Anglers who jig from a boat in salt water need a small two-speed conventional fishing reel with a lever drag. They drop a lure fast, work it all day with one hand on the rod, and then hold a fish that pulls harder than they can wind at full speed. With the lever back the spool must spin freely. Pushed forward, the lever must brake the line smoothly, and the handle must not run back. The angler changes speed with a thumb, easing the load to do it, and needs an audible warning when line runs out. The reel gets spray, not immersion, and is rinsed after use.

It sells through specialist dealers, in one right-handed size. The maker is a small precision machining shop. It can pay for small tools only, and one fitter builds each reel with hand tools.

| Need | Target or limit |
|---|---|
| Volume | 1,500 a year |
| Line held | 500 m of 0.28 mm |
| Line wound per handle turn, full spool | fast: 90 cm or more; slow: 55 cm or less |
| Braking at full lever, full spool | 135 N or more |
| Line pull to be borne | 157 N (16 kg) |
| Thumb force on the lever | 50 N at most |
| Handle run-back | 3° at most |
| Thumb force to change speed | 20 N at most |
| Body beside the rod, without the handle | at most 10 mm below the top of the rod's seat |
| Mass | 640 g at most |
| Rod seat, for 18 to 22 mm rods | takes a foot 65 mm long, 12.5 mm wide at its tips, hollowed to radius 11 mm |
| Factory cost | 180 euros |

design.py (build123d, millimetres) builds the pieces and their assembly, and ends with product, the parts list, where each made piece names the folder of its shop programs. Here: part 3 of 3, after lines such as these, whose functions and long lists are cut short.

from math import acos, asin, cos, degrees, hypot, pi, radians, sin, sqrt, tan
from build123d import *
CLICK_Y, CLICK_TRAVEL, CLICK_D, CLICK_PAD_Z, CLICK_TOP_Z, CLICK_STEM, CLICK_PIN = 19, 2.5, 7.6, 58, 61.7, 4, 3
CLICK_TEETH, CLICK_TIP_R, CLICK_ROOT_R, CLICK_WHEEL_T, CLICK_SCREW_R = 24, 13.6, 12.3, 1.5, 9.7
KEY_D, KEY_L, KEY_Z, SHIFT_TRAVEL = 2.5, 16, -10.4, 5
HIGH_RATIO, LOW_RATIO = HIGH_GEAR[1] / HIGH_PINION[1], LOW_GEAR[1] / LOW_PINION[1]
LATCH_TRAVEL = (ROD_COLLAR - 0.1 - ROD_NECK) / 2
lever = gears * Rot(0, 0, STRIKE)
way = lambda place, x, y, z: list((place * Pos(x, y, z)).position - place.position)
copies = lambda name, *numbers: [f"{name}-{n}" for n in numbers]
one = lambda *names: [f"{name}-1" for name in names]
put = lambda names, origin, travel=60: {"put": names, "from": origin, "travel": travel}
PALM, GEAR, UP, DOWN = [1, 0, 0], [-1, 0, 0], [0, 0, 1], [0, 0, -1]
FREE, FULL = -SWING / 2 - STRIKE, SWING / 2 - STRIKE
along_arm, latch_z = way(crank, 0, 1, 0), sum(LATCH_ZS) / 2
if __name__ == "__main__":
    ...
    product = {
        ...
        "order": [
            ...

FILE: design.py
            {"group": "spool", "steps": [
                {"put": one("Spool")},
                put(one("Spool bearing outer", "Spool bearing inner"), PALM, 20),
                put(one("Bearing sleeve"), GEAR, 45),
                put(one("Light bearing outer", "Light bearing inner"), GEAR, 25),
                put(one("Thrust bearing cage", "Thrust bearing race"), PALM, 20),
                put(one("Click wheel"), PALM, 10),
                put(copies("Click wheel screw", 1, 2, 3), PALM, 15),
                put(one("Friction washer", "Separation spring"), GEAR, 20),
                {"group": "disc", "steps": [{"put": one("Drive disc")}, put(["Light bearing outer-2", "Light bearing inner-2"], PALM, 15)]},
                put(["@disc"], GEAR, 20),
                put(one("Drag cover"), GEAR, 15),
                {"group": "shaft", "steps": [{"put": one("Spool shaft")}, put(one("Shaft pin"), [0, 1, 0], 15), put(one("Disc springs"), GEAR, 90)]},
                put(["@shaft"], PALM, 95)]},
            {"group": "palm side", "steps": [
                {"put": one("Palm plate")},
                put(one("Click button"), PALM, 25),
                put(one("Click detent"), GEAR, 10),
                put(one("Click pawl"), GEAR, 10),
                put(one("Click clip"), DOWN, 8),
                put(one("Click spring"), GEAR, 10),
                put(["Spring screw-1"], GEAR, 10)]},
            put(["@palm side"], PALM, 25),
            put(copies("Palm plate screw", 1, 2, 3, 4), PALM, 20),
            put(["@spool"], GEAR, 70),
            {"group": "gear side", "steps": [
                {"put": one("Gear plate")},
                put(one("Pinion bearing outer", "Pinion bearing inner"), PALM, 30),
                put(one("Clutch cup", "Clutch rollers"), PALM, 45),
                put(one("Gear bearing outer", "Gear bearing inner"), PALM, 25),
                put(one("Crank bearing outer", "Crank bearing inner"), GEAR, 10),
                {"group": "crank shaft", "steps": [
                    {"put": one("Crank shaft")}, put(one("Shift spring"), GEAR, 35), put(one("Shift rod"), GEAR, 50), put(one("Shift key"), along_arm, 20)]},
                put(["@crank shaft"], PALM, 70),
                put(one("High gear"), PALM, 20),
                put(one("High pinion"), PALM, 30),
                put(one("Low gear"), PALM, 15),
                put(one("Low pinion"), PALM, 15),
                put(one("Crank circlip", "Ratchet wheel"), PALM, 10),
                put(copies("Pawl", 1, 2), PALM, 10),
                put(copies("Pawl post", 1, 2), PALM, 15),
                put(copies("Pawl spring", 1, 2), PALM, 10),
                put(copies("Spring screw", 2, 3), PALM, 10),
                put(one("Gear cover"), PALM, 10),
                put(copies("Cover screw", 1, 2, 3), PALM, 10)]},
            put(["@gear side"], GEAR, 50),
            put(copies("Gear plate screw", 1, 2, 3), GEAR, 25),
            put(one("Quadrant", "Lever washer", "Cam washer"), GEAR, 30),
            put(copies("Quadrant screw", 1, 2), GEAR, 20),
            {"group": "lever", "steps": [
                {"put": one("Lever shoe")}, put(one("Lever"), GEAR, 10), put(one("Lever knob"), GEAR, 10), put(copies("Sunk screw", 3, 4), PALM, 20)]},
            {"put": ["@lever"], "path": [way(lever, 0, 1.8, 0), [-30, 0, 0]]},
            put(one("Plunger body", "Plunger ball"), GEAR, 15),
            put(one("Cam"), GEAR, 25),
            {"group": "follower", "steps": [{"put": one("Cam follower")}, put(one("O-ring"), GEAR, 8)]},
            put(["@follower"], GEAR, 25),
            put(one("Preset knob"), GEAR, 20),
            put(one("Preset stop"), GEAR, 10),
            put(one("Collar"), GEAR, 35),
            {"group": "handle", "steps": [
                {"put": one("Crank arm")},
                put(one("Grip spindle"), GEAR, 15),
                {"group": "grip", "steps": [
                    {"put": one("Grip core")}, put(one("Grip bar"), GEAR, 10), {"put": one("Grip"), "in_place": "poured"},
                    put(["Grip bush-1"], PALM, 15), put(["Grip bush-2"], GEAR, 25)]},
                put(["@grip"], GEAR, 55),
                put(one("Grip washer"), GEAR, 15),
                put(one("Grip screw"), GEAR, 25),
                put(one("Grip cap"), GEAR, 12)]},
            put(["@handle"], GEAR, 35),
            put(one("Crank nut"), GEAR, 25),
            {"group": "hub", "steps": [{"put": one("Hub housing")}, put(one("Latch"), along_arm, 25), put(one("Latch spring"), PALM, 10)]},
            put(["@hub"], GEAR, 25),
            put(copies("Sunk screw", 1, 2), GEAR, 25),
            put(one("Shift button"), GEAR, 12)],
        "show": [
            {"move": {"clicker": CLICK_TRAVEL}, "seconds": 0.2},
            {"move": {"lever": FULL, "crank": 360 / CLICK_TEETH / HIGH_RATIO}, "seconds": 1.5, "steady": True},
            {"move": {"clicker": 0}, "seconds": 0.2},
            {"move": {"crank": 360 / (HIGH_RATIO / LOW_RATIO - 1)}, "seconds": 2.2, "steady": True},
            {"move": {"shift": SHIFT_TRAVEL}, "seconds": 0.4},
            {"move": {"latch": LATCH_TRAVEL}, "seconds": 0.2},
            {"move": {"lever": FREE}, "seconds": 1},
            {"move": {"latch": 0}, "seconds": 0.2},
            {"move": {"shift": 0}, "seconds": 0.3},
            {"move": {"lever": 0}, "seconds": 1}],
        "stands": False,
        "mounted": one("Foot"),
        "spec": {"grams": 639, "loads": [  # 16 kg on the line, the torque that winds it in low gear, and a thumb against the lever's stops
            {"on": "Spool-1", "newtons": 157, "way": [0, -1, 0]}, {"joint": "crank", "newton_metres": 12.6}, {"joint": "lever", "newtons": 100}]}}
